We sell pool equipment online under our own brand, and owners of small private pools keep asking for a cleaner that runs off the pump they already have. We want a suction pool floor cleaner that wanders over the floor and sends the dirt to the pool's filter.

1. It runs on the filter pump alone, without electrics: 4.5 to 6 m³/h, with 12 kPa of suction at the hose at 4.5 m³/h. It must never cut off the pump's flow.
2. It covers an 8 x 4 m floor within a six-hour pump run, unattended.
3. It takes sand, leaves and grit. Anything up to 8 mm that gets in must pass through to the hose.
4. It must not lock itself to the floor. Only soft material may rub a vinyl liner, and no metal may be exposed.
5. It works in water 1 to 2.5 m deep, comes away from walls, ladders and steps, and rights itself.
6. It takes the push-on cuff of 38 mm pool hose, doesn't twist the hose up, and can be hauled in with a 100 N pull along it.
7. It weighs at most 2 kg without hose.
8. It ships in a carton of 1000 x 500 x 400 mm inside and survives courier drops of 0.8 m. The customer may have five minutes' work, by hand.
9. Wearing parts can be changed at home without tools, so that a worn cleaner doesn't come back to us. Everything stands sunlight and chlorinated water for three seasons.
10. We plan 30,000 a year at a works cost under 20 euros, without hose and carton. The maker is an injection moulder with a hand assembly line. Its moulds take slides, but no slanted ones.

**Design reasoning**

**Getting a push out of a pump**

At 4.5 m³/h and 12 kPa the hose offers 0.00125 m³/s x 12,000 Pa = 15 W. A turbine and gears could drive wheels with that. They would also put fine teeth and shafts into water full of sand, and the 20 euros would go on the gear train. I prefer to stop a moving column of water and let its momentum push the cleaner.

One tube with a flap would do that, but each time it shut, the pump would get nothing. So I use two tubes and one loose wedge, the hammer, that shuts them in turn. The tubes are 430 mm long with a 36 mm bore. With the whole flow in one, each stop gives 1000 kg/m³ x 0.00125 m³/s x 0.43 m = 0.54 N·s. Upright tubes would only make the cleaner hop. At 45 degrees the forward share is 0.38 N·s, and the cleaner stands 625 mm high, which suits 1 m of water.

The mass limit settles the tube material. Two steel tubes with 1 mm walls would weigh about 840 g. PVC with 2 mm walls weighs about 290 g, and the complete cleaner comes to an estimated 1.7 kg; the steel would take it past 2 kg. PVC is also stock tube that only needs sawing, which helps the cost.

**The valve, and a mould that can't reach it**

The hammer is a 25 degree wedge, 90 mm long and 35 mm wide. Its round apex lies in a notch between the ports, without a pin. Each seat is 22 degrees off the middle, so it swings about 19 degrees. A port opens about 1,700 mm² of seat, so 12 kPa presses with about 20 N, some 34 mm from the apex: 0.7 N·m. Friction and the wedge's own weight are small against that. But this moment holds the hammer on the shut port, and the surge in the tubes has to beat it to throw the hammer across; that sum is still to be done. I expect several beats a second, but only water will tell. The hammer is TPU, soft enough to strike ASA all day. It has 0.5 mm a side and 1 mm at its heel for swelling.

The natural way to core the chamber is from the foot, on a slope that matches neither the tubes nor the foot's axis. That needs a slanted slide, which this maker hasn't got. So the chamber is cored from the side, and a separate flank is cemented on. The joint lies 21 mm from the middle, outside the hammer's 17.5 mm. Seats, notch, ports and tube sockets stay in one ASA moulding, and the blows don't pass through the flank's joint.

A baffle keeps the hammer in. Its two leaves cover about two thirds of the body's side windows, so that most water comes off the floor, and catch on the window sills. Pressed in through the windows, they let go.

**Holding the floor without sticking to it**

A small rigid foot would clean a narrow track and ride up on every curve of the floor. I use a soft TPU disc, 444 mm across and 2.5 mm thick, with a flat skirt. The danger is that it works too well: sealed all round, 12 kPa on 0.155 m² would pin it down with about 1,850 N. So it has to leak. Seventy-two hollow pleats open at the rim, forty-five 4 mm holes pierce it, and eighteen runners underneath, 2 mm off the floor at rest, keep its dome from being drawn flat, so that the way from the pleats to the foot stays open. I estimate 46 N of hold-down at 4.5 m³/h and 80 N at 6, still to be tested.

The disc turns freely on a 106 mm neck with 1.5 mm of play on the diameter. The neck belongs to a ring cemented under the body. A TPU pad clips over the ring's ledge and carries six channels, 11 mm high, which widen from 22 mm at the rim to 23.4 mm at the mouth, so that what enters doesn't wedge.

**Hose, walls and falling over**

The tubes end in a hollow globe, moulded as two ASA halves, with a swivel on top. A stainless ball race would turn more easily, but it costs more and sand gets into it. Two acetal washers, one on either side of the spigot's shoulder, are enough: with 10 N of hose pull, friction is 10 N x 0.2 x 22 mm = 44 N·mm. A union nut traps the shoulder. Its skirt is also the journal of a 345 mm PP wheel, which rolls along walls on a 2 mm TPU tyre and keeps the globe off them. The tyre's upper lip stretches over the rim, and its lower one hooks into the groove behind it.

A small TPU arm with a steel slug hangs on the wheel. The slug weighs 0.32 N in water, and at 64 mm gives up to 21 N·mm, far more than its 4 mm trunnions resist. It is meant to tip the cleaner back from the waterline.

For righting, a sealed float sits 125 mm above the tubes' centre line. It displaces about 185 cm³ and weighs about 34 g, so it lifts 1.5 N. Low at the front, a TPU bead with 29 g of steel pulls the other way. The bead sits on a flexible HDPE strap that bridges the gap between foot and head, where a ladder would otherwise catch. A TPU sleeve, 2 mm thick, clips over the strap's front from the bead up to the head.

**The carton**

Standing, with its strap on, the cleaner is about 806 x 444 x 625 mm. Laid along its tubes without the strap, it is at most 895 x 444 x 385 mm, with the weight arm swung out. So the strap clips in by barbs at both ends, travels beside the tubes, and is the one part the customer fits.

**Assembly and service**

The far flank is cemented on, the disc goes under the flange, and the ring is cemented in. Hammer, baffle and pad follow from below. The tubes are cemented into the body, then the closed head onto the tubes. The wheel has its tyre by then, and the strap its sleeve. Wheel, washer, spigot and second washer go on the neck, and the nut clicks home. The float arm clips into the head's collar, and a cemented axle holds the float. ASA and PVC take solvent cement, and the TPU shells of bead and weight a polyurethane cement; the PP float is welded on a hot plate. There are no screws.

At home the pad pulls off, and the disc stretches from 107.5 mm over the 124 mm ledge, about 15%. Hammer and baffle come out through the ring.

**Check against the brief**

1. Pump flow: the hammer can't cut it off, since one port is open whenever the other is shut. That leaves can't choke the inlets, and steady beating from 4.5 to 6 m³/h, are to be tested.
2. Coverage: to be tested. At an estimated 2.4 m/min a 0.44 m track sweeps about 1 m²/min, or some twelve times the floor in six hours, but the path is random.
3. Debris: the channels pass 8 mm with 3 mm to spare, and I estimate a 20 mm way past the hammer. Whether the skirt rides over an 8 mm pebble, and whether one can lodge under the hammer, are to be tested.
4. Floor: disc and pad rub the liner, but the bead also rests on it, with about 0.25 N from its steel, and the wheel rolls along its walls. As the wheel turns, the weight's knob can swing out past the rim and touch them too, and the strap meets any step that the liner covers. In bare ASA, PP and HDPE these would miss "only soft material". So the shells of bead and weight are TPU, the wheel wears a TPU tyre and the strap a TPU sleeve: met, but for a step 366 to 373 mm high, whose edge could touch the head's ASA collar between sleeve and tyre. That is a miss, and the collar's front needs a soft cap before release. The soft shells' joints, which keep the steel shut in, are to be tested, and so is whether tyre and sleeve stay on. No metal is exposed: met. Freedom from sticking is to be tested.
5. Depth: 625 mm stands under 1 m of water: met. The float's tightness at 2.5 m, escaping and righting are to be tested.
6. Hose: the spigot tapers from 39 mm just above its ridges to 38 mm at its tip, for a 38 mm cuff: met. That it turns before the hose twists is to be tested. In a 100 N haul the ring's cement, about 1,190 mm², sees 0.08 MPa. Pulled square to the tubes instead, 100 N x 568 mm over two sections of 2,160 mm³ gives 13 MPa in the PVC. The weak links are the cuff, with an estimated 120 N of grip, and the soft disc, which could stretch off its step; both are to be tested.
7. Mass: 1.7 kg estimated, with about 80 g of tyre and sleeve in it, to be weighed.
8. Carton: met, at 895 x 444 x 385 mm at most, though that leaves only 15 mm of height for padding. Drops and the five minutes are to be tested.
9. Service: pad, hammer and baffle come out, and tyre and sleeve peel off, without tools: met. The bead wears too, and unclips with its strap. The washers lie under the knurled nut, but chlorine attacks acetal: their life has to be proved, or another plastic chosen. Whether every owner can stretch the disc over the ledge by hand is to be tested, and so are three seasons. The runners wear, and a disc that has lost about 1 mm of them should be replaced. Sand in the hammer's 0.5 mm side gaps is the other thing to watch.
10. Cost: not costed, so the 20 euros aren't shown to hold; material, moulding and hand assembly have to be priced at 30,000 a year before moulds are ordered. Sawn stock tube, plain bearings, straight slides and screwless joints serve it.

design.py (build123d, millimetres) builds the pieces and their assembly, and ends with product, the parts list, where each made piece names the folder of its shop programs. Its other words: bodies: what moves as one, the first standing still; joins: how the copies of a body hold; joints: a tree, each at 0 in the pose drawn; holds_by: the pair that keeps a setting, or hand, or load; stops: copies that meet at the end of a range; order: each copy with the way it comes from, and how far; show: about six seconds of the product at work; yearly: how many are made in a year; spec: the ratings, loads, sizes and flows of such a product; lead: screwed in along its way; tools: tool points with their payload. Part 1 of 2:

FILE: design.py
"""Twin-tube suction pool cleaner with a hammer valve. The pool's pump drives it; it has no electrics."""

import functools
from math import acos, asin, atan2, cos, degrees, radians, sin, sqrt, tan

from build123d import *


# ---- Layout. A "station" is measured up the tubes' centre line, from where it crosses the foot's axis.
LEAN = 45
AXIS_Z = 41
DRAFT = 1
FINE_DRAFT = 0.6
PLAY = 0.25
JOINT_GAP = 0.1  # for the solvent cement in a lap or round a peg
WALL = 2.5

# ---- Drive tubes and their cemented sockets
TUBE_D, TUBE_WALL, TUBE_LENGTH = 40, 2, 430
TUBE_PITCH = 42  # the tubes stand a little apart, for a mouldable web between their sockets
TUBE_START = 115
TUBE_END = TUBE_START + TUBE_LENGTH
SOCKET_D, SOCKET_BORE, SOCKET_LEAD = 44.5, 40.2, 0.3  # for 40 mm PVC tube, 40.0 to 40.2
BODY_MOUTH = 141

# ---- Hammer valve
PIVOT = 99
HAMMER_LENGTH, HAMMER_WIDTH, HAMMER_WEDGE, APEX_R = 90, 35, 25, 5.5
HAMMER_R = HAMMER_LENGTH - APEX_R
CHEEK, HAMMER_WEB, WEB_WAVE, HAMMER_END = 8, 6.5, 2, 12
DIMPLE_D, DIMPLE_DEPTH, DIMPLE_PITCH = 9.5, 9, (13.5, 14)
SEAT_ANGLE, NOTCH_R = 22, APEX_R + PLAY
HAMMER_SWING = SEAT_ANGLE - HAMMER_WEDGE / 2 + degrees(PLAY / HAMMER_R)
THROAT_D, PORT_END, PORT_END_D = 38, 38, 24.5
HAMMER_PLAY, HAMMER_END_PLAY = 0.5, 1  # a side, and to the baffle: the polyurethane swells in water
GUIDE_FIRST, GUIDE_PITCH, GUIDES, GUIDE_T, GUIDE_GAP = -28, 18, 4, 1.6, HAMMER_WIDTH + 2 * HAMMER_PLAY
GUIDE_RELIEF = 1.5

# ---- Valve body
FLANGE_D, FLANGE_Z, FLANGE_TOP = 120, 21, 24.5
SEAT_WALL, BODY_HALF, BODY_TAPER = 3.3, 30, 7
REAR_X, REAR_SLOPE, REAR_CROWN, REAR_CORNER, BODY_EDGE = -44, 66, 220, 7, 3
CORE_SLOPE = REAR_SLOPE + 0.5  # the way in for hammer and baffle
SEAM_Y, SEAM_LIP_T, SEAM_LIP_H = 21, 1.2, 2.4  # the far flank's joint, clear of the hammer
CONE_START, CONE_END, CONE_END_D = 113, 33, 29
WINDOW_X, WINDOW_Z, WINDOW_CORNERS = (-24, 13), (27, 45), (3, 8)
FIN_T, FIN_SLOPE, FIN_HALF = 3, 6, (46, 38)
SIDE_FINS = ((-40, 52, 92), (-28, 84, 95))  # x and z of the rear tip, length
CLIP_FINS, CLIP_FIN_T, CLIP_REACH, CLIP_HALF = (35.5, 48.5, 61.5), 2.6, 36, 16
VALLEY_RIBS, VALLEY_RIB_T, VALLEY_HALF, PIP_D = (116.5, 124.5, 132.5), 2, 21.5, 4.4
VENT_AT, VENT_D = (-12.5, 61.5), 3
STEP_LINE, STEP_LINE_W, STEP_LINE_H = ((20, 44), (35.5, 26.5)), 1.6, 0.5

# ---- Baffle but for its leaves in the windows
BAFFLE_TOP, BAFFLE_FIT = PIVOT - HAMMER_R - HAMMER_END_PLAY, 0.3
INLET, INLET_WAIST, INLET_OFFSET = (66, 39), (14, 29), -1
LEAF_X, LEAF_Z, LEAF_T = (-15.5, 15), WINDOW_Z[0] + 0.1, 1.8
CATCH_X, CATCH_H, CATCH_LAND, CATCH_RAMP = (-14, WINDOW_X[1] - WINDOW_CORNERS[0]), 1.7, 1, 5  # to the sill's front end, so that the baffle can't swing down

# ---- Bottom cover and foot pad
NECK_D, NECK_BORE, NECK_SEAT, SEAT_SLOPE = 106, 99, 0.8, 35
STEP_D, STEP_Z, LEDGE_D, LEDGE_Z, LEDGE_T = 114, 17.5, 124, 13, 2.2
PAD_D, PAD_LIP_D, PAD_LIP_T, MOUTH_D = 130, STEP_D + 0.6, 2, 60
CHANNELS, CHANNEL_H, CHANNEL_W = 6, 11, (24, 22)  # width at the mouth and at the rim
TREAD_D, TREAD_NOSE, SOLE_T = (113, 121), 5, 4  # across the treads at the floor and at their roots

# ---- Disc
DISC_R, LOBE_ROOT_R, DISC_T, DISC_TOP, LOBES, LOBE_HALF = 222, 215, 2.5, 20.5, 9, 10.5
DISC_BORE, DISC_CLOCK = NECK_D + 1.5, -83
DISC_LAND, DISC_TURN, DISC_SKIRT = 68, 150, 190  # radii: flat over the foot, steepest, flat on the floor
HOLE_D, HOLE_FIRST, HOLE_PITCH, HOLES = 4, 133, 18, 5
PLEATS, PLEAT_PITCH, PLEAT_START, PLEAT_CREST, PLEAT_ARC = 8, 3.7, 146, (186, 13), 200
PLEAT_FLANK, PLEAT_TIP, PLEAT_WALL = 14, 0.9, 1.4
RUNNER_KEEL, RUNNER_ARC, RUNNER_T, RUNNER_OFFSET = (145, 2), 100, 1.3, 3 * PLEAT_PITCH  # two under each fan, between its pleats

# ---- Head
GLOBE, GLOBE_R, GLOBE_H = 591, 60.5, 49
SEAM_W, SEAM_H, SEAM_OFFSET, SEAM_ARC = 2, 1, 23, 62
COLLAR_RIBS, COLLAR_RIB_T, COLLAR_HALF, COLLAR_REACH, COLLAR_TAB = (517.5, 528, 538.5), 2.6, 25.5, 57, 15
HEAD_MOUTH = COLLAR_RIBS[0] - COLLAR_RIB_T / 2
HEAD_FLOOR = TUBE_END + WALL
LIP_T, LIP_H, KEY_W = 1.1, 3, 6

# ---- Swivel
SHOULDER, SHOULDER_D = 642, 60
THREAD_D, THREAD_DEPTH, THREAD_TIP_R, THREAD_PITCH, THREAD_TURNS, THREAD_START, NECK_END = 49, 0.9, 0.8, 3.5, 2, 650.5, 659.5
THREAD_ROOT_D, THREAD_PLAY, THREAD_APEX = THREAD_D - 2 * THREAD_DEPTH, 0.2, THREAD_TIP_R * (sqrt(2) - 1)
DETENT_R, DETENT_H, NOTCHES = 1.9, 3, 12
JOURNAL_D, COLLET_D, COLLET_T, WASHER_T, PILOT_LENGTH = 42, 47, 3, 1.5, 10
SWIVEL_BORE = JOURNAL_D + 2 * PLAY
NUT_CEILING = NECK_END + 2 * WASHER_T + COLLET_T + 2 * PLAY
NUT_SKIRT_D, NUT_D, NUT_FLANGE, NUT_RIM, NUT_TOP, KNURLS = 54, 57, 663.5, 3, 670, 48
HOSE_D, HOSE_GRIP, SPIGOT_TIP, SPIGOT_RIDGES, RIDGE_T = 38, 1, 709, (674.5, 681), 2.6  # cuff of 38 mm pool hose

# ---- Deflector wheel and its balance weight
WHEEL, WHEEL_R, RIM_W, RIM_H, SPOKES = 648.5, 172.5, 8, 7, 3
TYRE_T, TYRE_HOOK = 2, (1.2, 2.5)  # the hook's thickness, and its height in the rim's groove
BAR_W, BAR_H, BAR_WALL, ROD_D = 9, 6.7, 2.4, 4.4
BOW_R, BOW_SPAN, FORK_R = 79, 40, 108
HUB_R, HUB_TIP, HUB_H, HUB_RING_D, HUB_RING_TOP, HUB_SLEEVE_D = 46, 74, 7.4, 73, 655, 61.5
HANGER_R, HANGER_ANGLE, TRUNNION_LENGTH = 154, 30, 10
ARM_LENGTH, ARM_W, ARM_T, EYE_D, EYE_T, KNOB_D, KNOB_T = 64, 12, 8, 17, 13.4, 25, 20
SLUG_D, SLUG_LENGTH, PEG_D, PEG_H = 20, 15, 2.2, 2.2

# ---- Float and its arm
FLOAT_AT, FLOAT_D, FLOAT_W, FLOAT_EDGE, FLOAT_CROWN, FLOAT_WALL = (432, 125), 74, 48, 10, 1.5, 2.3
FLOAT_BEND, FLOAT_BEND_R, TINE_LENGTH, TINE_HALF, TINE, TINE_BEND, TINE_HUB_D = 64, 52, 47, 27.4, (5.6, 8.3), 8, 11
STEM_T, STEM_SLOT = 7.8, 48.4
FORK_HALF, AXLE_HEAD_D, AXLE_HEAD_H = TINE_HALF + TINE[0] / 2 + 0.2, 7, 1.2
AXLE_D, AXLE_PLAY, STEM_GROOVE, STEM_GROOVE_PITCH, STEM_WALL = 4.5, 0.4, 3, 7.6, 3
MELT_W, MELT_H = 1.7, 0.4  # the weld's ribs, drawn before the hot plate takes their height

# ---- Bumper strap and its bead
BAND_W, BAND_T, BAND_FIT = 20, 5, 0.15
BARB_H, BARB_LENGTH, BARB_HALF, TONGUE_T, TONGUE_LENGTH, SLIT = 1, 5, 6.5, 1.2, 8.5, 1.2
OVERTRAVEL = 0.4  # a barb has cleared its rib by this much when the stop lands
BODY_SLOT, HEAD_SLOT, STRAP_START = 47, 49.5, 31
BAND_END, HEAD_LEDGE = COLLAR_RIBS[-1] + COLLAR_RIB_T / 2, COLLAR_RIBS[1] + COLLAR_RIB_T / 2
BEAD_X, BEAD_D, BEAD_H = 269, 34, 26
STRAP_BENDS = (((232, BEAD_H / 2), 50), ((308, BEAD_H / 2), 40), ((350, 70), 130), ((375, 178), 450))
STRAP_ARCH, STRAP_SHOULDER = (135, 45), (469, 100)  # station of the corner, radius
WAIST_W, BALLAST_D, BALLAST_T, BALLAST_FLOOR = 17.6, 24, 4, 6.7
SLEEVE_T, SLEEVE_MOUTH = 2, 16  # the mouth passes the strap's stop


def sind(a):
    return sin(radians(a))


def cosd(a):
    return cos(radians(a))


def tand(a):
    return tan(radians(a))


def polar(r, a):
    return r * cosd(a), r * sind(a)


# The tubes' frame has z up the tubes; the side plane has x up the tubes and y away from the floor.
TUBES = Plane((0, 0, AXIS_Z), x_dir=(sind(LEAN), 0, -cosd(LEAN)), z_dir=(cosd(LEAN), 0, sind(LEAN)))
SIDE = Plane(TUBES.origin, x_dir=TUBES.z_dir, z_dir=(0, -1, 0))
CORE = Plane((0, 0, FLANGE_Z), x_dir=(sind(CORE_SLOPE), 0, -cosd(CORE_SLOPE)), z_dir=(cosd(CORE_SLOPE), 0, sind(CORE_SLOPE)))
SEAM = Plane.XZ.offset(-SEAM_Y)
BOTH_TUBES = [(TUBE_PITCH / 2, 0), (-TUBE_PITCH / 2, 0)]
ON_PLANE = (Align.CENTER, Align.CENTER, Align.MIN)
UNDER_PLANE = (Align.CENTER, Align.CENTER, Align.MAX)


def spot(station, rise=0, y=0):
    """The point at a station, so far above the tubes' centre line."""
    return SIDE.from_local_coords((station, rise, -y))


def xz(point):
    return point.X, point.Z


def turned(*profile):
    """A body of revolution about z, from corners (radius, height) or (radius, height, fillet)."""
    with BuildPart() as part:
        with BuildSketch(Plane.XZ) as section:
            with BuildLine():
                Polyline(*(p[:2] for p in profile), close=True)
            make_face()
            for p in profile:
                if len(p) > 2:
                    fillet(section.vertices().sort_by_distance((p[0], p[1], 0))[0], p[2])
        revolve(axis=Axis.Z)
    return part.part


def fin(outline, thickness, edge=0.8):
    """A plate about z = 0 with a rounded edge, which thins toward both sides for the mould halves."""
    box = outline.bounding_box()
    reach = box.max.Y + 1
    tip = thickness / 2 - reach * tand(FINE_DRAFT)
    with BuildPart() as part:
        with BuildSketch(Plane.YZ.offset(box.min.X - 1)):
            Polygon((0, -thickness / 2), (reach, -tip), (reach, tip), (0, thickness / 2), align=None)
        extrude(amount=box.size.X + 2)
        extrude(outline, amount=thickness, both=True, mode=Mode.INTERSECT)
        flats = [f for f in part.faces().filter_by(GeomType.PLANE) if abs(f.normal_at().Z) > 0.9]
        fillet([e for f in flats for e in f.edges() if e.bounding_box().max.Y > 0.01], edge)
        mirror(about=Plane.XZ)
    return part.part


def band_section(width, thickness):
    """The section of strap and float arm, and of their slots: x across, y through the thickness."""
    half, crown = width / 2, thickness / 2
    r = crown - (half - crown) * tand(DRAFT)
    x = half - r
    with BuildSketch() as section:
        with BuildLine():
            Polyline((x, r), (0, crown), (-x, r))
            ThreePointArc((-x, r), (-half, 0), (-x, -r))
            Polyline((-x, -r), (0, -crown), (x, -r))
            ThreePointArc((x, -r), (half, 0), (x, r))
        make_face()
    return section.sketch


def band_slot(width, thickness, rise, start, end, draft=0.0):
    """The slot for a band, in the tubes' frame; with draft it widens from its end toward its start."""
    with BuildPart() as part:
        for station, grow in ((start, BAND_FIT + (end - start) * tand(draft)), (end, BAND_FIT)):
            with BuildSketch(Plane((-rise, 0, station), x_dir=(0, 1, 0))):
                add(band_section(width + 2 * grow, thickness + 2 * grow))
        if draft:
            loft(ruled=True)
        else:
            extrude(part.pending_faces[0], amount=end - start)
    return part.part


def socket_pair(depth):
    """The room for both tube ends, widening from its floor at z = 0 to a lead-in; a web between them closes each socket all round."""
    r = SOCKET_BORE / 2
    mouth = r + depth * tand(FINE_DRAFT)
    with BuildPart() as part:
        with Locations(*BOTH_TUBES):
            add(turned((0, 0), (r, 0), (mouth, depth - 2 * SOCKET_LEAD), (mouth + SOCKET_LEAD, depth), (mouth + SOCKET_LEAD, depth + 1), (0, depth + 1)))
    return part.part


# ------------------------------------------------------------------ valve body


def wedge_corner(offset, station, side):
    """Where a face of the valve's wedge, so far from the pivot, passes a station."""
    return station, side * (offset + (PIVOT - station) * sind(SEAT_ANGLE)) / cosd(SEAT_ANGLE)


def flank(inset):
    """The body's side: it narrows toward the tubes."""
    normal = CORE.y_dir + CORE.x_dir * tand(BODY_TAPER) + CORE.z_dir * tand(DRAFT)
    return Plane(CORE.origin + CORE.y_dir * (BODY_HALF - inset), z_dir=normal)


def rear_plane(inset):
    """At the foot of the body's rear, with z up its slope."""
    return Plane((REAR_X + inset, 0, FLANGE_Z), x_dir=(sind(REAR_SLOPE), 0, -cosd(REAR_SLOPE)), z_dir=(cosd(REAR_SLOPE), 0, sind(REAR_SLOPE)))


def trim_flank_and_rear(blank, inset):
    """The half of a wedge on +y, cut to the side, crowned at the rear and rounded between the two."""
    with BuildPart() as part:
        add(blank)
        split(bisect_by=flank(inset), keep=Keep.BOTTOM)
        with BuildSketch(rear_plane(inset)):
            with Locations((REAR_CROWN, 0)):
                Circle(REAR_CROWN)
        extrude(amount=2 * REAR_CROWN, both=True, mode=Mode.INTERSECT)
        side = part.faces().sort_by(Axis.Y)[-1]
        fillet(side.edges().sort_by(Axis.X)[0], REAR_CORNER - inset)
    return part.part


@functools.cache
def housing():
    """The outside of the hammer's chamber."""
    offset, far = NOTCH_R + SEAT_WALL, -2 * PIVOT
    nose = PIVOT + offset
    with BuildPart() as blank:
        with BuildSketch(SIDE) as profile:
            Polygon(*(wedge_corner(offset, s, side) for s, side in ((nose, -1), (nose, 1), (far, 1), (far, -1))), align=None)
            fillet(profile.vertices().group_by(Axis.X)[-1], BODY_EDGE + 1.5)
        extrude(amount=-2 * BODY_HALF, taper=FINE_DRAFT)
        split(bisect_by=Plane.XY.offset(FLANGE_Z + 1.5))
    with BuildPart() as part:
        add(trim_flank_and_rear(blank.part, 0))
        side = max(part.faces(), key=lambda f: f.area * f.normal_at().Y)
        fillet(side.edges().sort_by(Axis.Z)[-1], BODY_EDGE)
        mirror(about=Plane.XZ)
    return part.part


def chamber_outline(inset=0.0):
    """The hammer's room on the seam, where it is widest: two seats, the notch between them, the rear wall and the way out through the foot."""
    r = NOTCH_R - inset + (SEAM_Y + HAMMER_WIDTH / 2) * tand(FINE_DRAFT)
    x, y = PIVOT + r * sind(SEAT_ANGLE), r * cosd(SEAT_ANGLE)
    crown = SEAM_Y**2 / (2 * REAR_CROWN) + 0.1
    rear = rear_plane(WALL + crown + inset)
    with BuildSketch() as outline:
        with BuildLine():
            ThreePointArc(*(xz(spot(*p)) for p in ((x, -y), (PIVOT + r, 0), (x, y))))
            Polyline(*(xz(spot(*p)) for p in ((x, y), wedge_corner(r, -2 * PIVOT, 1), wedge_corner(r, -2 * PIVOT, -1), (x, -y))))
        make_face()
        with Locations(Location(xz(rear.origin), REAR_SLOPE)):
            Rectangle(4 * PIVOT, 2 * PIVOT, align=(Align.CENTER, Align.MAX), mode=Mode.INTERSECT)
        Rectangle(4 * PIVOT, 2 * PIVOT, align=(Align.CENTER, Align.MIN), mode=Mode.INTERSECT)
    return outline.sketch


def from_seam(inset, depth, draft):
    """The chamber's outline, drawn from the seam toward the near flank; a negative depth goes toward the far one."""
    with BuildPart() as part:
        with BuildSketch(SEAM):
            add(chamber_outline(inset))
        extrude(amount=depth, taper=draft)
    return part.part


@functools.cache
def chamber(inset=0.0):
    """The hammer's room; the loose hammer rolls by the seats' draft and lies flat on them."""
    with BuildPart() as block:
        Box(2 * PIVOT, 2 * BODY_HALF, 1.5 * PIVOT, align=(Align.CENTER, Align.MIN, Align.MIN))
    with BuildPart() as part:
        add(trim_flank_and_rear(block.part.moved(Pos(0, 0, FLANGE_Z / 2)), WALL + inset))
        mirror(about=Plane.XZ)
        add(from_seam(inset, 2 * BODY_HALF, FINE_DRAFT) + from_seam(inset, -BODY_HALF, FINE_DRAFT), mode=Mode.INTERSECT)
    return part.part


@functools.cache
def guides():
    """The ribs on the far flank, or mirrored on the near one, that guide the hammer's cheeks and stop the baffle."""
    with BuildPart() as part:
        with BuildSketch(Plane.XZ.offset(-GUIDE_GAP / 2)):
            with Locations(*(Location(xz(CORE.origin + CORE.x_dir * (GUIDE_FIRST + k * GUIDE_PITCH)), CORE_SLOPE) for k in range(GUIDES))):
                Rectangle(4 * PIVOT, GUIDE_T)
            add(chamber_outline(WALL), mode=Mode.INTERSECT)
            with Locations(Location(xz(spot(BAFFLE_TOP + 0.1)), LEAN)):
                Rectangle(2 * PIVOT, 2 * PIVOT, align=(Align.MIN, Align.CENTER), mode=Mode.INTERSECT)
        extrude(amount=-BODY_HALF, taper=-FINE_DRAFT)
        split(bisect_by=flank(WALL / 2), keep=Keep.BOTTOM)
        # The first rib only stops the baffle; it stands back, so that the hammer's corner can't catch on it
        with Locations(CORE.location * Pos(GUIDE_FIRST, GUIDE_GAP / 2)):
            Box(GUIDE_PITCH, 2 * GUIDE_RELIEF, 4 * PIVOT, mode=Mode.SUBTRACT)
    return part.part


@functools.cache
def seam_lip(grow=0.0):
    """The lip round the far shell's chamber, or grown, its rebate in the near shell; it stops short of the foot and so locates the shell both ways."""
    with BuildPart() as part:
        add(from_seam(-SEAM_LIP_T - grow, SEAM_LIP_H + 2 * grow, DRAFT))
        if not grow:
            add(from_seam(0, SEAM_LIP_H, -DRAFT), mode=Mode.SUBTRACT)
        split(bisect_by=Plane.XY.offset(FLANGE_TOP + 2 - grow))
    return part.part


def strap_station(z):
    """Where the strap's upper face passes a height, on its way through the body's clip."""
    return (z - AXIS_Z - (BAND_T / 2 - BODY_SLOT) * cosd(LEAN)) / sind(LEAN)


def body_ledge():
    """The station of the square ledge under the clip's middle fin, which the strap's barb catches behind."""
    return strap_station(CLIP_FINS[1] - CLIP_FIN_T / 2) - BARB_H - 2 * BAND_FIT


@functools.cache
def tube_cores():
    """Both sockets, the passages down to the ports, and the strap's slot."""
    with BuildPart() as part:
        with Locations(TUBES.offset(TUBE_START)):
            add(socket_pair(BODY_MOUTH - TUBE_START))
        with Locations(TUBES):
            with Locations(*BOTH_TUBES):
                add(turned((0, PORT_END), (PORT_END_D / 2, PORT_END), (THROAT_D / 2, TUBE_START), (0, TUBE_START)))
            add(band_slot(BAND_W, BAND_T, -BODY_SLOT, STRAP_START, BODY_MOUTH + 1))
    return part.part


def side_fin(length):
    rear, front = FIN_HALF
    with BuildSketch() as outline:
        with BuildLine():
            FilletPolyline((-2, 0), (1, rear + 2), (length + 2, front), (length + 2, FIN_HALF[1] / 4), radius=(30, 14))
            Polyline((length + 2, FIN_HALF[1] / 4), (length / 2, 0), (-2, 0))
        make_face()
    return fin(outline.sketch, FIN_T)


def clip_fin():
    with BuildSketch() as outline:
        with BuildLine():
            FilletPolyline((0, 0), (-1, CLIP_HALF), (-2 * CLIP_REACH, CLIP_HALF), radius=7)
            Polyline((-2 * CLIP_REACH, CLIP_HALF), (-2 * CLIP_REACH, 0), (0, 0))
        make_face()
    return fin(outline.sketch, CLIP_FIN_T)


def neck_seat(r):
    """Corners of the shallow cone that centres the bottom cover's neck, of radius r, under the flange."""
    return [(r, FLANGE_Z), (r - NECK_SEAT / tand(SEAT_SLOPE), FLANGE_Z + NECK_SEAT)]


def under_flange():
    """The recess in the flange that the neck is cemented into."""
    return turned((0, FLANGE_Z), *neck_seat(NECK_D / 2 + JOINT_GAP), (0, FLANGE_Z + NECK_SEAT))


@functools.cache
def valve_chest():
    """The flange and the finned outside of the hammer's chamber, which the two shells share."""
    with BuildPart() as fins:
        for x, z, length in SIDE_FINS:
            with Locations(Location((x, 0, z), (0, -FIN_SLOPE, 0))):
                add(side_fin(length))
        with BuildSketch(SIDE):
            Polygon(*(wedge_corner(NOTCH_R + 1, s, -1) for s in (0, PIVOT)), (PIVOT, -PIVOT), (0, -PIVOT), align=None)
        extrude(amount=FLANGE_D, both=True, mode=Mode.SUBTRACT)
    # A raised line runs down each flank beside the window
    with BuildPart() as lines:
        with BuildSketch(Plane.XZ):
            start, end = (Vector(p) for p in STEP_LINE)
            SlotCenterPoint((start + end) / 2, end, STEP_LINE_W)
        extrude(amount=-2 * BODY_HALF)
        split(bisect_by=flank(-STEP_LINE_H), keep=Keep.BOTTOM)
        mirror(about=Plane.XZ)
    with BuildPart() as part:
        with BuildSketch(Plane.YZ):
            edge = FLANGE_TOP - FLANGE_D / 2 * tand(FINE_DRAFT)
            Polygon((-FLANGE_D / 2, FLANGE_Z), (FLANGE_D / 2, FLANGE_Z), (FLANGE_D / 2, edge), (0, FLANGE_TOP), (-FLANGE_D / 2, edge), align=None)
        extrude(amount=FLANGE_D, both=True)
        add(turned((0, 0), (FLANGE_D / 2 - 0.01, 0), (FLANGE_D / 2 - 0.01, FLANGE_TOP + 0.3, 2), (0, FLANGE_TOP + 0.3)), mode=Mode.INTERSECT)
        add(under_flange(), mode=Mode.SUBTRACT)
        add(housing())
        add(fins.part)
        add(lines.part)
        # Side windows, and the vents that let the air out from under the baffle
        with BuildSketch(Plane.XZ) as window:
            with Locations((WINDOW_X[0], WINDOW_Z[0])):
                Rectangle(WINDOW_X[1] - WINDOW_X[0], WINDOW_Z[1] - WINDOW_Z[0], align=(Align.MIN, Align.MIN))
            corners = window.vertices().sort_by(Axis((0, 0, 0), (1, 1, 0)))
            fillet(corners[:-1], WINDOW_CORNERS[0])
            fillet(window.vertices().sort_by(Axis((0, 0, 0), (1, 1, 0)))[-1], WINDOW_CORNERS[1])
        extrude(amount=FIN_HALF[0], both=True, taper=-FINE_DRAFT, mode=Mode.SUBTRACT)
        with BuildSketch(Plane.XZ):
            with Locations(VENT_AT):
                Circle(VENT_D / 2)
        extrude(amount=FIN_HALF[0], both=True, mode=Mode.SUBTRACT)
    return part.part


@functools.cache
def near_shell_skin():
    """The outside of the valve body, without its far flank."""
    with BuildPart() as clips:
        with Locations(*((z + CLIP_REACH, 0, z) for z in CLIP_FINS)):
            add(clip_fin())
        split(bisect_by=Plane(CORE.origin, z_dir=CORE.x_dir).offset(BODY_HALF))
        with BuildSketch(SIDE):
            with Locations((body_ledge(), BAND_T / 2 - BODY_SLOT - 0.5)):
                Polygon((0, 0), (CLIP_FIN_T, 0), (0, CLIP_FIN_T), align=None)
        extrude(amount=BARB_HALF + 0.5, both=True, taper=FINE_DRAFT)
    with BuildPart() as part:
        add(valve_chest())
        split(bisect_by=SEAM, keep=Keep.TOP)
        with Locations(TUBES):
            with Locations(*BOTH_TUBES):
                add(turned((0, CONE_END), (CONE_END_D / 2, CONE_END), (SOCKET_D / 2, CONE_START), (SOCKET_D / 2, BODY_MOUTH, 1), (0, BODY_MOUTH)))
        add(clips.part)
        # Three ribs, a pip and a bridge in the valley between the sockets
        with BuildSketch(SIDE):
            with Locations(*((s, 0) for s in VALLEY_RIBS)):
                Rectangle(VALLEY_RIB_T, TUBE_PITCH * 0.8)
        extrude(amount=VALLEY_HALF, both=True, taper=FINE_DRAFT)
        with BuildSketch(SIDE):
            with Locations((VALLEY_RIBS[0], 0)):
                Circle(PIP_D / 2)
        extrude(amount=VALLEY_HALF + 1, both=True, taper=FINE_DRAFT)
        with BuildSketch(SIDE):
            with Locations((BODY_MOUTH - VALLEY_RIB_T - 0.6, 0)):
                Rectangle(VALLEY_RIB_T + 1, TUBE_PITCH / 2)
        extrude(amount=VALLEY_HALF * 0.65, both=True, taper=FINE_DRAFT)
    return part.part


@functools.cache
def far_shell_skin():
    with BuildPart() as part:
        add(valve_chest())
        split(bisect_by=SEAM, keep=Keep.BOTTOM)
    return part.part


# The chamber is cored from the side and shut by its far flank, since the shop's moulds have no slanted slides
def make_near_body_shell():
    """Seats, notch, ports, sockets and the strap's clip are all one moulding."""
    with BuildPart() as part:
        add(near_shell_skin())
        add(chamber(), mode=Mode.SUBTRACT)
        add(seam_lip(JOINT_GAP), mode=Mode.SUBTRACT)
        add(tube_cores(), mode=Mode.SUBTRACT)
        add(guides().mirror(Plane.XZ))
    return part.part


def make_far_body_shell():
    """The far flank; the suction draws it onto its cemented lap, and the hammer strikes none of it."""
    with BuildPart() as part:
        add(far_shell_skin())
        add(chamber(), mode=Mode.SUBTRACT)
        add(seam_lip())
        add(guides())
    return part.part


@functools.cache
def hammer_dimples():
    with BuildPart() as part:
        with BuildSketch(Plane.YZ.offset(-HAMMER_R + DIMPLE_DEPTH)):
            with GridLocations(DIMPLE_PITCH[1], DIMPLE_PITCH[0], 2, 3):
                Circle(DIMPLE_D / 2 - 0.2)
        extrude(amount=-2 * DIMPLE_DEPTH, taper=-DRAFT)
    return part.part


def make_hammer():
    """Two triangular cheeks, a wavy web and a curved end with six dimples; it rocks about y."""
    half = HAMMER_WEDGE / 2
    touch = polar(APEX_R, 90 - half)
    heel = polar(HAMMER_R, 180 - half - degrees(asin(APEX_R / HAMMER_R)))
    with BuildPart() as part:
        with BuildSketch(Plane.XZ):
            with BuildLine():
                ThreePointArc((touch[0], -touch[1]), (APEX_R, 0), touch)
                Line(touch, heel)
                ThreePointArc(heel, (-HAMMER_R, 0), (heel[0], -heel[1]))
                Line((heel[0], -heel[1]), (touch[0], -touch[1]))
            make_face()
        extrude(amount=HAMMER_WIDTH, both=True)
        with BuildSketch(Plane.XY):
            Rectangle(4 * HAMMER_R, HAMMER_WIDTH)
        extrude(amount=HAMMER_WIDTH, both=True, taper=FINE_DRAFT, mode=Mode.INTERSECT)
        # A pocket in each flank, down to the web
        length = HAMMER_R - HAMMER_END
        with BuildPart(mode=Mode.SUBTRACT):
            with BuildSketch():
                with Locations((-length / 2 - 1, 0)):
                    RectangleRounded(length - 2, HAMMER_WIDTH - 2 * CHEEK, 2)
            extrude(amount=HAMMER_WIDTH, both=True, taper=-FINE_DRAFT)
            with BuildSketch(Plane.XZ):
                with BuildLine():
                    crests = [(-k * HAMMER_R / 8, WEB_WAVE * (-1) ** k / 2) for k in range(9)]
                    upper = Spline(*((x, z + HAMMER_WEB / 2) for x, z in crests))
                    lower = Spline(*((x, z - HAMMER_WEB / 2) for x, z in crests))
                    Line(upper @ 0, lower @ 0)
                    Line(upper @ 1, lower @ 1)
                make_face()
            extrude(amount=HAMMER_WIDTH, both=True, mode=Mode.SUBTRACT)
        add(hammer_dimples(), mode=Mode.SUBTRACT)
    return part.part


def leaf(span, draft, inner, outer):
    """A slab along the far flank between two insets; it rises from the window's sill along the way in, and widens by the draft."""
    rear, front = span
    top = LEAF_Z + INLET[0]
    with BuildPart() as part:
        with BuildSketch(Plane.XZ):
            Polygon((rear, LEAF_Z), (front, LEAF_Z), (front + INLET[0] / tand(CORE_SLOPE - draft), top), (rear + INLET[0] / tand(CORE_SLOPE + draft), top), align=None)
        extrude(amount=-2 * BODY_HALF)
        split(bisect_by=flank(inner), keep=Keep.TOP)
        split(bisect_by=flank(outer), keep=Keep.BOTTOM)
        split(bisect_by=TUBES.offset(BAFFLE_TOP - WALL / 2), keep=Keep.BOTTOM)
    return part.part


def make_baffle():
    """Keeps the hammer in its notch and narrows the inlet. Its two leaves shut two thirds of each window, so that most water comes off the floor,
    and catch on the sills; pressed in through the windows, they let go."""
    face = WALL + BAFFLE_FIT
    wall = flank(face)
    sill = Plane(wall.intersect(Axis((0, 0, LEAF_Z), (0, 1, 0))), x_dir=(wall.z_dir.X, wall.z_dir.Y, 0), z_dir=wall.z_dir.cross(Vector(0, 0, 1)))
    with BuildPart() as leaves:
        with BuildSketch(sill):
            Polygon((-1, 0), (CATCH_H, 0), (CATCH_H - 0.1, CATCH_LAND), (-1, CATCH_LAND + CATCH_RAMP * (CATCH_H + 1) / CATCH_H), align=None)
        extrude(amount=INLET[0], both=True)
        add(leaf(CATCH_X, -DRAFT, face + LEAF_T / 2, 0), mode=Mode.INTERSECT)
        add(leaf(LEAF_X, DRAFT, face + LEAF_T, face))
        mirror(about=Plane.XZ)
    with BuildPart() as part:
        add(chamber(BAFFLE_FIT))
        split(bisect_by=TUBES.offset(BAFFLE_TOP), keep=Keep.BOTTOM)
        split(bisect_by=TUBES.offset(BAFFLE_TOP - WALL), keep=Keep.TOP)
        # The inlet is wide where the water passes the hammer; the hammer's cheeks ride on its waist
        across = cosd(CORE_SLOPE - LEAN)
        with BuildSketch(Plane(spot(BAFFLE_TOP), x_dir=CORE.x_dir, z_dir=CORE.z_dir).offset(-INLET[0] / 3)) as inlet:
            with Locations((-INLET_OFFSET * across, 0)):
                Rectangle(INLET[0] * across, INLET[1])
            with Locations(*((0, side * (INLET_WAIST[1] + INLET[1]) / 2) for side in (1, -1))):
                Rectangle(INLET_WAIST[0] * across, INLET[1], mode=Mode.SUBTRACT)
            fillet(inlet.vertices(), 2.4)
        extrude(amount=INLET[0] * 2 / 3, taper=-FINE_DRAFT, mode=Mode.SUBTRACT)
        add(leaves.part)
    return part.part


# ------------------------------------------------------------------ foot and disc


def make_bottom_cover():
    """A ring under the flange: the disc turns on its neck and step, the pad grips its ledge, and baffle and hammer pass through it."""
    r, bore, step, ledge = NECK_D / 2, NECK_BORE / 2, STEP_D / 2, LEDGE_Z + LEDGE_T
    outside = [(LEDGE_D / 2, LEDGE_Z), (LEDGE_D / 2 - 0.05, ledge, 0.6), (step, ledge), (step - 0.05, STEP_Z, 0.5), (r, STEP_Z, 0.4), *neck_seat(r - 0.05)]
    with BuildPart() as part:
        add(turned((r, LEDGE_Z), *outside, (bore, FLANGE_Z + NECK_SEAT), (bore + 0.1, STEP_Z - 1)))
    return part.part


def pad_channels(grow=0.0):
    """The ways for water and dirt between the treads; they widen inward, so that nothing wedges. Grown, they hold the treads' walls too."""
    inner, outer = (w / 2 + grow for w in CHANNEL_W)
    with BuildPart() as channel:
        with BuildSketch():
            Polygon((MOUTH_D / 4, -inner), (PAD_D / 2 + 2, -outer), (PAD_D / 2 + 2, outer), (MOUTH_D / 4, inner), align=None)
        extrude(amount=CHANNEL_H + 2 * grow, taper=DRAFT)
    return [channel.part.rotate(Axis.Z, 360 / CHANNELS * k) for k in range(CHANNELS)]


@functools.cache
def pad_pockets():
    """Each tread is cored out from above, down to its sole."""
    inner, outer = MOUTH_D / 2 + WALL + 0.3, PAD_LIP_D / 2 - 0.3
    with BuildPart() as part:
        add(turned((inner + 0.3, SOLE_T, 1), (outer - WALL, SOLE_T, 1), (outer, LEDGE_Z), (inner, LEDGE_Z)))
        add(pad_channels(WALL), mode=Mode.SUBTRACT)
    return part.part


def make_foot_pad():
    """The wearing sole, with no metal in it: its lip is stretched over the cover's ledge by hand."""
    r, mouth, ledge = PAD_D / 2, MOUTH_D / 2, LEDGE_Z + LEDGE_T
    lip = [(r - 0.15, ledge + PAD_LIP_T, 1.5), (PAD_LIP_D / 2 + 0.8, ledge + PAD_LIP_T), (PAD_LIP_D / 2, ledge + PAD_LIP_T / 2), (PAD_LIP_D / 2, ledge), (LEDGE_D / 2, ledge), (LEDGE_D / 2, LEDGE_Z)]
    with BuildPart() as part:
        add(turned((mouth + 0.3, 0, 1), (TREAD_D[0] / 2, 0, TREAD_NOSE), (TREAD_D[1] / 2, CHANNEL_H), (r - 0.1, CHANNEL_H, 1.5), (r, LEDGE_Z), *lip, (mouth, LEDGE_Z)))
        add(pad_channels(), mode=Mode.SUBTRACT)
        add(pad_pockets(), mode=Mode.SUBTRACT)
    return part.part


def dome(top, reach):
    """All that lies under a face of the disc: flat over the foot, then curving down to a skirt that lies flat on the floor."""
    drop = DISC_TOP - DISC_T
    turn = DISC_TURN, top - drop * (DISC_TURN - DISC_LAND) / (DISC_SKIRT - DISC_LAND)
    with BuildPart() as part:
        with BuildSketch(Plane.XZ):
            with BuildLine():
                Polyline((DISC_SKIRT, top - drop), (reach, top - drop), (reach, -DISC_TOP), (0, -DISC_TOP), (0, top), (DISC_LAND, top))
                TangentArc((DISC_LAND, top), turn, tangent=(1, 0))
                TangentArc((DISC_SKIRT, top - drop), turn, tangent=(-1, 0))
            make_face()
        revolve(axis=Axis.Z)
    return part.part


def pleat(inset):
    """A ridge that rises out of the disc along an arc; with an inset, the groove under it."""
    x, z = PLEAT_CREST
    tip = PLEAT_TIP - inset / 3
    peak, depth = z - inset / sind(PLEAT_FLANK) + PLEAT_TIP * (1 / sind(PLEAT_FLANK) - 1), z + 2
    half = (peak - z + depth) * tand(PLEAT_FLANK)
    with BuildPart() as part:
        with BuildSketch(Plane.YZ.offset(x)) as section:
            Polygon((0, peak), (-half, z - depth), (half, z - depth), align=None)
            fillet(section.vertices().sort_by(Axis.Y)[-1], tip)
        hub = Axis((x, 0, z - PLEAT_ARC), (0, 1, 0))
        back, on = (degrees(asin(run / PLEAT_ARC)) for run in (x - PLEAT_START + 6, DISC_R - x + 6))
        revolve(section.sketch.rotate(hub, -back), hub, back + on)
    return part.part


def pleat_angles():
    return [360 / LOBES * (fan + 0.5) + (k - (PLEATS - 1) / 2) * PLEAT_PITCH for fan in range(LOBES) for k in range(PLEATS)]


def runner():
    """A curved rib under the disc; it ends 2 mm above the floor, so that the suction can't draw the disc right down and shut the way in from the pleats."""
    x, z = RUNNER_KEEL
    tip, root = RUNNER_T / 2, RUNNER_T / 2 + DISC_TOP / 2 * tand(DRAFT)
    with BuildPart() as part:
        with BuildSketch(Plane.YZ.offset(x)) as section:
            Polygon((-tip, z), (tip, z), (root, z + DISC_TOP / 2), (-root, z + DISC_TOP / 2), align=None)
            fillet(section.vertices().group_by(Axis.Y)[0], 0.4)
        hub = Axis((x, 0, z + RUNNER_ARC), (0, 1, 0))
        half = degrees(acos(1 - DISC_TOP / RUNNER_ARC))
        revolve(section.sketch.rotate(hub, -half), hub, 2 * half)
    return part.part


def runner_angles():
    return [360 / LOBES * (fan + 0.5) + side * RUNNER_OFFSET for fan in range(LOBES) for side in (1, -1)]


def disc_outline():
    step = 360 / LOBES
    with BuildSketch() as outline:
        with BuildLine():
            for k in range(LOBES):
                lobe = ThreePointArc(polar(LOBE_ROOT_R, step * k - LOBE_HALF), polar(DISC_R, step * k), polar(LOBE_ROOT_R, step * k + LOBE_HALF))
                TangentArc(lobe @ 1, polar(LOBE_ROOT_R, step * (k + 1) - LOBE_HALF), tangent=lobe % 1)
        make_face()
    return outline.sketch


def disc_underside():
    """All that lies under the disc, with the grooves of its pleats and without its runners."""
    groove, rib = pleat(PLEAT_WALL), runner()
    with BuildPart() as part:
        add(dome(DISC_TOP - DISC_T, DISC_R + 20))
        add([rib.rotate(Axis.Z, a) for a in runner_angles()], mode=Mode.SUBTRACT)
        add([groove.rotate(Axis.Z, a) for a in pleat_angles()])
    return part.part


def disc_skin():
    """The disc down to below the floor, before its underside is cut."""
    ridge = pleat(0)
    with BuildPart() as part:
        add(dome(DISC_TOP, DISC_R + 10))
        add([ridge.rotate(Axis.Z, a) for a in pleat_angles()])
        extrude(disc_outline().moved(Pos(0, 0, -1)), amount=DISC_TOP + 2, taper=2 * DRAFT, mode=Mode.INTERSECT)
        with BuildSketch(Plane.XY.offset(-1)):
            Circle(DISC_BORE / 2)
            with PolarLocations(0, LOBES):
                with Locations(*((HOLE_FIRST + k * HOLE_PITCH, 0) for k in range(HOLES))):
                    Circle(HOLE_D / 2)
        extrude(amount=DISC_TOP + 2, mode=Mode.SUBTRACT)
    return part.part


def make_disc():
    with BuildPart() as part:
        add(disc_skin())
        add(disc_underside(), mode=Mode.SUBTRACT)
    return part.part


# ------------------------------------------------------------------ tubes and head


def make_drive_tube():
    with BuildPart() as part:
        with BuildSketch():
            Circle(TUBE_D / 2)
            Circle(TUBE_D / 2 - TUBE_WALL, mode=Mode.SUBTRACT)
        extrude(amount=TUBE_LENGTH)
    return part.part


def half_globe(grow, side):
    """The globe's upper (1) or lower (-1) half about its centre, so much larger than its skin."""
    with BuildPart() as part:
        with BuildSketch(Plane.XZ):
            Ellipse(GLOBE_R + grow, GLOBE_H + grow)
            Rectangle(GLOBE, GLOBE, align=(Align.MIN, Align.MIN if side > 0 else Align.MAX), mode=Mode.INTERSECT)
        revolve(axis=Axis.Z)
    return part.part


def ribbed_half_globe(side):
    """With the raised lines of a basketball: equator, two meridians and two bows."""
    reach = GLOBE_R + 1
    root = SEAM_W / 2 + reach * tand(FINE_DRAFT)
    blade = [(root, 0), (SEAM_W / 2, reach), (-SEAM_W / 2, reach), (-root, 0), (-SEAM_W / 2, -reach), (SEAM_W / 2, -reach)]
    with BuildPart() as part:
        with Locations(*(Location((way * (SEAM_OFFSET + SEAM_ARC), 0, 0), (90, 0, 0)) for way in (1, -1))):
            add(turned(*((SEAM_ARC + r, z) for r, z in blade)))
        with BuildSketch(Plane.XY, Plane.ZY):
            Polygon(*blade, align=None)
        extrude(amount=2 * GLOBE_R, both=True)
        Box(3 * GLOBE_R, SEAM_W, 3 * GLOBE_H)
        add(half_globe(SEAM_H, side), mode=Mode.INTERSECT)
        add(half_globe(0, side))
    return part.part


def collar_rib():
    x = TUBE_PITCH / 2 + COLLAR_HALF / 2
    with BuildSketch() as outline:
        with BuildLine():
            FilletPolyline((COLLAR_REACH, 0), (COLLAR_REACH - 0.6, COLLAR_TAB), (x - 4, COLLAR_HALF), (4 - x, COLLAR_HALF), (0.6 - COLLAR_REACH, COLLAR_TAB), (-COLLAR_REACH, 0), radius=(6, 25, 25, 6))
            Line((-COLLAR_REACH, 0), (COLLAR_REACH, 0))
        make_face()
    return fin(outline.sketch, COLLAR_RIB_T)


@functools.cache
def lower_head_skin():
    with BuildPart() as part:
        add(ribbed_half_globe(-1))
        with BuildSketch(Plane.XY.offset(HEAD_MOUTH - GLOBE + 0.5)):
            with Locations(*BOTH_TUBES):
                Circle(SOCKET_D / 2)
        extrude(amount=GLOBE - HEAD_MOUTH - GLOBE_H / 4)
        with Locations(*((0, 0, s - GLOBE) for s in COLLAR_RIBS)):
            add(collar_rib())
    return part.part


@functools.cache
def lower_head_bowl():
    """The room in the lower head: both tubes open straight into it, and can be rodded through the neck."""
    floor = HEAD_FLOOR - GLOBE
    with BuildPart() as part:
        add(half_globe(-WALL, -1))
        split(bisect_by=Plane.XY.offset(floor))
        with Locations(*BOTH_TUBES):
            bore = TUBE_D / 2 - TUBE_WALL
            add(turned((0, floor - WALL), (bore, floor - WALL), (bore, floor - WALL / 2), (TUBE_D / 2 - 0.3, floor + WALL), (TUBE_D / 2, floor + GLOBE_H / 2), (0, floor + GLOBE_H / 2)))
    return part.part


@functools.cache
def lower_head_sockets():
    with BuildPart() as part:
        with Locations(Location((0, 0, TUBE_END - GLOBE), (180, 0, 0))):
            add(socket_pair(TUBE_END - HEAD_MOUTH))
        with Locations((0, 0, -GLOBE)):
            for thickness, rise in ((STEM_T, STEM_SLOT), (BAND_T, -HEAD_SLOT)):
                add(band_slot(BAND_W, thickness, rise, HEAD_MOUTH - 1, BAND_END + 0.2, FINE_DRAFT))
    return part.part


def joint_lip(r, grow=0.0):
    """The lip that locates one shell in the other, on the inner radius r."""
    inner, outer, top = r - 10 * grow, r + LIP_T + grow, LIP_H + 4 * grow
    return turned((inner, 0), (outer, 0), (outer - 0.05, top - 0.4), (outer - 0.4, top), (inner, top))


def head_lip(grow=0.0):
    """A gap in the lip takes a key of the upper head, so that the raised lines meet."""
    with BuildPart() as part:
        add(joint_lip(GLOBE_R - WALL, grow))
        with Locations((GLOBE_R, 0)):
            Box(4 * WALL, KEY_W - 2 * grow, 4 * LIP_H, mode=Mode.SUBTRACT)
    return part.part


def make_lower_head():
    with BuildPart() as part:
        add(lower_head_skin())
        add(lower_head_bowl(), mode=Mode.SUBTRACT)
        add(lower_head_sockets(), mode=Mode.SUBTRACT)
        add(head_lip())
    return part.part


def thread_ridge(crest, way, start):
    """A moulded right-hand round thread with 45 degree flanks; from its crest it widens outward (1) or inward (-1)."""
    root = THREAD_DEPTH + 0.3
    with BuildPart() as turn:
        with BuildLine() as path:
            Helix(THREAD_PITCH, THREAD_PITCH, crest, center=(0, 0, start))
        with BuildSketch(Plane.XZ) as section:
            with Locations((crest, start)):
                Polygon((-way * THREAD_APEX, 0), (way * root, -way * (THREAD_APEX + root)), (way * root, way * (THREAD_APEX + root)), align=None)
            fillet(section.vertices().sort_by_distance((crest, start, 0))[0], THREAD_TIP_R)
        sweep(path=path.line, is_frenet=True)
    return [turn.part.moved(Pos(0, 0, k * THREAD_PITCH)) for k in range(THREAD_TURNS)]


@functools.cache
def upper_head_skin():
    shoulder, end = SHOULDER - GLOBE, NECK_END - GLOBE
    with BuildPart() as part:
        add(ribbed_half_globe(1))
        add(turned((0, GLOBE_H / 2), (SHOULDER_D / 2, GLOBE_H / 2), (SHOULDER_D / 2, shoulder - 0.45), (THREAD_ROOT_D / 2, shoulder + 0.06), (THREAD_ROOT_D / 2, end - 0.3), (THREAD_ROOT_D / 2 - 0.3, end), (0, end)))
        add(thread_ridge(THREAD_D / 2, -1, THREAD_START - GLOBE))
        # Two detents click into the nut's notches, so that the beat and the wheel can't work it loose
        with Locations(*((0, side * THREAD_ROOT_D / 2, shoulder) for side in (1, -1))):
            add(turned((0, -1), (DETENT_R, -1), (DETENT_R, DETENT_H / 2), (DETENT_R / 2, DETENT_H), (0, DETENT_H)))
    return part.part


@functools.cache
def upper_head_room():
    shoulder, end = SHOULDER - GLOBE - WALL, NECK_END - GLOBE
    r = SWIVEL_BORE / 2
    with BuildPart() as part:
        add(half_globe(-WALL, 1))
        add(turned((0, GLOBE_H / 2), (SHOULDER_D / 2 - WALL + 0.3, GLOBE_H / 2), (SHOULDER_D / 2 - WALL, shoulder), (r + (end - shoulder) * tand(FINE_DRAFT), shoulder, 1.5), (r, end), (0, end)))
        add(head_lip(JOINT_GAP))
    return part.part


def make_upper_head():
    with BuildPart() as part:
        add(upper_head_skin())
        add(upper_head_room(), mode=Mode.SUBTRACT)
    return part.part


# ------------------------------------------------------------------ swivel


def make_thrust_washer():
    """One on each side of the spigot's shoulder."""
    with BuildPart() as part:
        with BuildSketch():
            Circle(COLLET_D / 2)
            Circle(SWIVEL_BORE / 2, mode=Mode.SUBTRACT)
        extrude(amount=WASHER_T)
    return part.part


def spigot_bore():
    """Corners of the spigot's bore, from its lower end up; z = 0 is the underside of its shoulder."""
    base = NECK_END + WASHER_T
    step, tip = NUT_TOP - base, SPIGOT_TIP - base
    return [(JOURNAL_D / 2 - 2, -PILOT_LENGTH), (JOURNAL_D / 2 - 2.3, step - 5), (HOSE_D / 2 - 1.6, step), (HOSE_D / 2 - 2.1, tip)]


def make_hose_spigot():
    """Its tip has the cuff's bore and its taper stretches the cuff from there on, so that it grips all the way to the ridges."""
    base = NECK_END + WASHER_T
    r, crest, groove, tip = JOURNAL_D / 2, JOURNAL_D / 2 - 0.15, (HOSE_D + HOSE_GRIP) / 2, SPIGOT_TIP - base
    ridges = [p for s in SPIGOT_RIDGES for z in [s - base] for p in ((groove, z - RIDGE_T / 2), (crest, z - RIDGE_T / 2 + 0.2, 0.8), (crest, z + RIDGE_T / 2 - 0.2, 0.8), (groove, z + RIDGE_T / 2))]
    shoulder = [(r - 0.6, -PILOT_LENGTH), (r - 0.05, 0.6 - PILOT_LENGTH), (r + 0.05, 0), (COLLET_D / 2, 0), (COLLET_D / 2 - 0.05, COLLET_T), (r + 0.05, COLLET_T), (r - 0.05, NUT_TOP - base), (groove, NUT_TOP - base + 1)]
    with BuildPart() as part:
        add(turned(*shoulder, *ridges, (HOSE_D / 2, tip, 1.2), *spigot_bore()[::-1]))
    return part.part


def make_union_nut():
    """Traps the spigot's shoulder; its skirt bottoms on the head and is the wheel's journal."""
    flange, ceiling, top = NUT_FLANGE - SHOULDER, NUT_CEILING - SHOULDER, NUT_TOP - SHOULDER
    skirt, r, crest = NUT_SKIRT_D / 2, THREAD_D / 2, THREAD_ROOT_D / 2 + THREAD_PLAY
    bearing_flank = 2 * THREAD_APEX + r - crest + 0.02
    foot = skirt - flange * tand(FINE_DRAFT)
    with BuildPart() as part:
        add(turned((r + 0.8, 0), (foot - 0.4, 0), (foot, 0.4), (skirt, flange), (NUT_D / 2, flange), (NUT_D / 2 - 0.1, flange + NUT_RIM), (SWIVEL_BORE / 2 + 1.2, top), (SWIVEL_BORE / 2, top), (SWIVEL_BORE / 2 + 0.08, ceiling), (r, ceiling), (r + ceiling * tand(DRAFT), 0.4)))
        add(thread_ridge(crest, 1, THREAD_START - SHOULDER - bearing_flank))
        with PolarLocations(THREAD_ROOT_D / 2, NOTCHES):
            add(turned((0, 0), (DETENT_R + 0.1, 0), (DETENT_R + 0.05, DETENT_H / 2 + 0.2), (DETENT_R / 2, DETENT_H + 0.3), (0, DETENT_H + 0.3)), mode=Mode.SUBTRACT)
        with BuildSketch(Plane.XY.offset(flange)):
            with PolarLocations(NUT_D / 2 + 0.3, KNURLS, 180 / KNURLS):
                Circle(1)
        extrude(amount=top - flange, taper=-DRAFT, mode=Mode.SUBTRACT)
    return part.part


# ------------------------------------------------------------------ deflector wheel


def bar_section(width, height):
    """A rounded bar, widest on the parting plane."""
    x, z = width / 2 - height / 2 * tand(2 * DRAFT), height / 2
    with BuildSketch() as section:
        Polygon((width / 2, 0), (x, z), (-x, z), (-width / 2, 0), (-x, -z), (x, -z), align=None)
        fillet(section.vertices().group_by(Axis.Y)[-1], 2.5)
        fillet(section.vertices().group_by(Axis.Y)[0], 1.2)
    return section.sketch


def groove_section(width, height):
    """The groove that cores a bar out from behind."""
    x, top = width / 2 - BAR_WALL, height / 2 - BAR_WALL
    with BuildSketch() as section:
        Polygon((x - 0.3, top), (0.3 - x, top), (-x, -RIM_H), (x, -RIM_H), align=None)
    return section.sketch


def wheel_bars(section):
    """Rim, spokes, bows and forks in one section; the first bow faces +x."""
    rim = WHEEL_R - RIM_W / 2
    step = 360 / SPOKES
    with BuildLine() as paths:
        ThreePointArc(polar(rim, -BOW_SPAN), (BOW_R, 0), polar(rim, BOW_SPAN))
        ThreePointArc(polar(rim, BOW_SPAN + 1), polar(FORK_R, step / 2), polar(rim, step - BOW_SPAN - 1))
        Line(polar(HUB_R, step / 2), polar(rim, step / 2))
    bars = []
    for k, path in enumerate(paths.edges().sort_by(SortBy.LENGTH, reverse=True)):
        with BuildPart() as bar:
            with BuildSketch(Plane(path @ 0, x_dir=Vector(0, 0, 1).cross(path % 0), z_dir=path % 0)):
                add(section(BAR_W, BAR_H - 0.3 * k))
            sweep(path=path)
        bars += [bar.part.rotate(Axis.Z, step * n) for n in range(SPOKES)]
    with BuildPart() as part:
        with BuildSketch(Plane.XZ):
            with Locations((rim, 0)):
                add(section(RIM_W, RIM_H))
        revolve(axis=Axis.Z)
        add(bars)
    return part.part


def hub_outline(inset):
    step = 360 / SPOKES
    corner = HUB_R / cosd(step / 2 - degrees(atan2(sqrt(HUB_TIP**2 - HUB_R**2), HUB_R)))
    with BuildSketch() as outline:
        Polygon(*(polar(r, step * k + a) for k in range(SPOKES) for r, a in ((corner, 0), (HUB_TIP, step / 2))), align=None)
        fillet(outline.vertices().sort_by_distance((0, 0, 0))[:SPOKES], HUB_R - 10)
        if inset:
            offset(amount=-inset)
    return outline.sketch

@functools.cache
def wheel_skin():
    ring, top, low = HUB_RING_TOP - WHEEL, NUT_FLANGE - PLAY - WHEEL, SHOULDER - WHEEL
    with BuildPart() as part:
        add(wheel_bars(bar_section))
        extrude(hub_outline(0), amount=HUB_H / 2, both=True, taper=2 * DRAFT)
        add(turned((0, low), (HUB_SLEEVE_D / 2 - 1.6, low), (HUB_SLEEVE_D / 2 - 1.5, 0), (HUB_RING_D / 2, 0), (HUB_RING_D / 2 - 0.2, ring, 1.2), (HUB_SLEEVE_D / 2, ring), (HUB_SLEEVE_D / 2 - 0.2, top, 1.2), (0, top)))
        with PolarLocations(0, SPOKES):
            with Locations(Location((BOW_R, 0, 0), (0, 90, 0))):
                Cylinder(ROD_D / 2, WHEEL_R - RIM_W / 2 - BOW_R, align=ON_PLANE)
        with Locations(Location((HANGER_R, 0, 0), (90, 0, 0))):
            Cylinder(ROD_D / 2 - 0.2, TRUNNION_LENGTH)
    return part.part


@functools.cache
def wheel_hollows():
    """The grooves behind the bars, the pocket behind the hub, and its bore."""
    ring, top = HUB_RING_TOP - WHEEL - BAR_WALL, NUT_FLANGE - WHEEL
    sleeve, bore = HUB_SLEEVE_D / 2 - 1.6, NUT_SKIRT_D / 2 + PLAY
    with BuildPart() as part:
        add(wheel_bars(groove_section))
        extrude(hub_outline(BAR_WALL + 0.3).moved(Pos(0, 0, -RIM_H)), amount=RIM_H + HUB_H / 2 - BAR_WALL, taper=DRAFT)
        add(turned((0, -RIM_H), (HUB_RING_D / 2 - BAR_WALL, -RIM_H), (HUB_RING_D / 2 - BAR_WALL - 0.3, ring), (0, ring)))
        add(turned((0, -RIM_H), (sleeve - 0.3, -RIM_H), (sleeve, ring), (0, ring)), mode=Mode.SUBTRACT)
        add(turned((0, -RIM_H), (bore + (top + RIM_H) * tand(FINE_DRAFT), -RIM_H), (bore, top), (0, top)))
    return part.part


def make_deflector_wheel():
    with BuildPart() as part:
        add(wheel_skin())
        add(wheel_hollows(), mode=Mode.SUBTRACT)
    return part.part


def make_wheel_tyre():
    """Soft against the walls: its upper lip stretches over the rim, and its lower one hooks into the groove behind it."""
    rim, outer, top = WHEEL_R - RIM_W / 2, WHEEL_R + TYRE_T, RIM_H / 2 + TYRE_T
    hook, tip = rim + TYRE_HOOK[0], TYRE_HOOK[1] - RIM_H / 2
    with BuildPart() as part:
        add(turned((rim, -top), (outer, -top, 3), (outer, top, 4.5), (rim, top)))
        with BuildSketch(Plane.XZ):
            with Locations((rim, 0)):
                add(bar_section(RIM_W + 0.1, RIM_H + 0.1))
        revolve(axis=Axis.Z, mode=Mode.SUBTRACT)
        add(turned((rim, -top), (hook, -top), (hook, tip), (rim, tip)))
    return part.part


ARM_PEGS = [(ARM_LENGTH * 0.28, ARM_W * 0.2), (ARM_LENGTH * 0.68, -ARM_W * 0.2)]


def spoke_slot():
    """Half of the slot in the weight arm's eye; its two slopes are the stops against the spoke."""
    stop = 90 - HANGER_ANGLE
    tip = ROD_D / 2 / sind(stop)
    with BuildPart() as part:
        with BuildSketch():
            Polygon((-EYE_D, -EYE_D), (tip + EYE_D / tand(stop), -EYE_D), (tip + 1, -tand(stop)), (tip + 1, tand(stop)), (tip + EYE_D / tand(stop), EYE_D), (-EYE_D, EYE_D), align=None)
        extrude(amount=ROD_D / 2 + PLAY)
    return part.part


def make_weight_shell():
    """Half of the weight arm; two close round the slug and the wheel's trunnions."""
    with BuildPart() as part:
        with BuildSketch():
            Rectangle(ARM_LENGTH, ARM_W, align=(Align.MIN, Align.CENTER))
        extrude(amount=ARM_T / 2, taper=2 * DRAFT)
        fillet(part.edges().group_by(Axis.Z)[-1].filter_by(Axis.X), 3)
        add(turned((0, 0), (EYE_D / 2, 0), (EYE_D / 2 - 0.2, EYE_T / 2, 2), (0, EYE_T / 2)))
        with Locations((ARM_LENGTH, 0)):
            add(turned((0, 0), (KNOB_D / 2, 0), (KNOB_D / 2 - 0.25, KNOB_T / 2, 1.5), (0, KNOB_T / 2)))
            Cone(SLUG_D / 2 + 0.2, SLUG_D / 2 + 0.1, SLUG_LENGTH / 2 + PLAY, align=ON_PLANE, mode=Mode.SUBTRACT)
        add(spoke_slot(), mode=Mode.SUBTRACT)
        Cylinder(ROD_D / 2, TRUNNION_LENGTH / 2 + PLAY, align=ON_PLANE, mode=Mode.SUBTRACT)
        with Locations(*ARM_PEGS):
            Cone(PEG_D / 2 - 0.1, PEG_D / 2, PEG_H, align=UNDER_PLANE)
        with Locations(*((x, -y) for x, y in ARM_PEGS)):
            Cone(PEG_D / 2 + JOINT_GAP, PEG_D / 2, PEG_H + 4 * JOINT_GAP, align=ON_PLANE, mode=Mode.SUBTRACT)
    return part.part


def make_knob_slug():
    """The mass of the balance weight."""
    with BuildPart() as part:
        Cylinder(SLUG_D / 2, SLUG_LENGTH)
    return part.part


# ------------------------------------------------------------------ float


def make_float_cup():
    """Half of the float. Its centre tube takes the axle and props the face against the water's pressure; rim and tube end in ribs for the hot plate."""
    r, top, w = FLOAT_D / 2, FLOAT_W / 2, FLOAT_WALL
    bore, lean = (AXLE_D + AXLE_PLAY) / 2, top * tand(FINE_DRAFT)
    rib = [(r - w, 0), (r - w + MELT_W, 0), (r - w + MELT_W, MELT_H), (r, MELT_H)]
    outside = [(r - top * tand(DRAFT), top - FLOAT_CROWN, FLOAT_EDGE), (bore + 2 * w, top), (bore + 0.5, top), (bore, top - 0.5), (bore + lean, MELT_H)]
    tube = [(bore + w - MELT_W + lean, MELT_H), (bore + w - MELT_W + lean, 0), (bore + w + lean, 0), (bore + w + 2 * lean, top - w, 0.8)]
    with BuildPart() as part:
        add(turned(*rib, *outside, *tube, (r - w - top * tand(DRAFT), top - FLOAT_CROWN - w, FLOAT_EDGE - w)))
    return part.part


def make_float_axle():
    """Passes through the float and is cemented in both hubs, so that the tines can't spread; only its head shows."""
    r, head = AXLE_D / 2, FORK_HALF + AXLE_HEAD_H
    with BuildPart() as part:
        add(turned((0, -FORK_HALF - 0.3), (r - 0.6, -FORK_HALF - 0.2), (r, 0.4 - FORK_HALF), (r, FORK_HALF), (AXLE_HEAD_D / 2, FORK_HALF), (AXLE_HEAD_D / 2, head - 0.3, 0.7), (0, head)))
    return part.part


# The fork's frame: the float's axis is y, and the tines run toward +x to the stem.
FORK = Plane(spot(*FLOAT_AT), x_dir=SIDE.x_dir * cosd(FLOAT_BEND) - SIDE.y_dir * sind(FLOAT_BEND), z_dir=SIDE.x_dir * sind(FLOAT_BEND) + SIDE.y_dir * cosd(FLOAT_BEND))


def in_fork(station, rise):
    return xz(FORK.to_local_coords(spot(station, rise)))
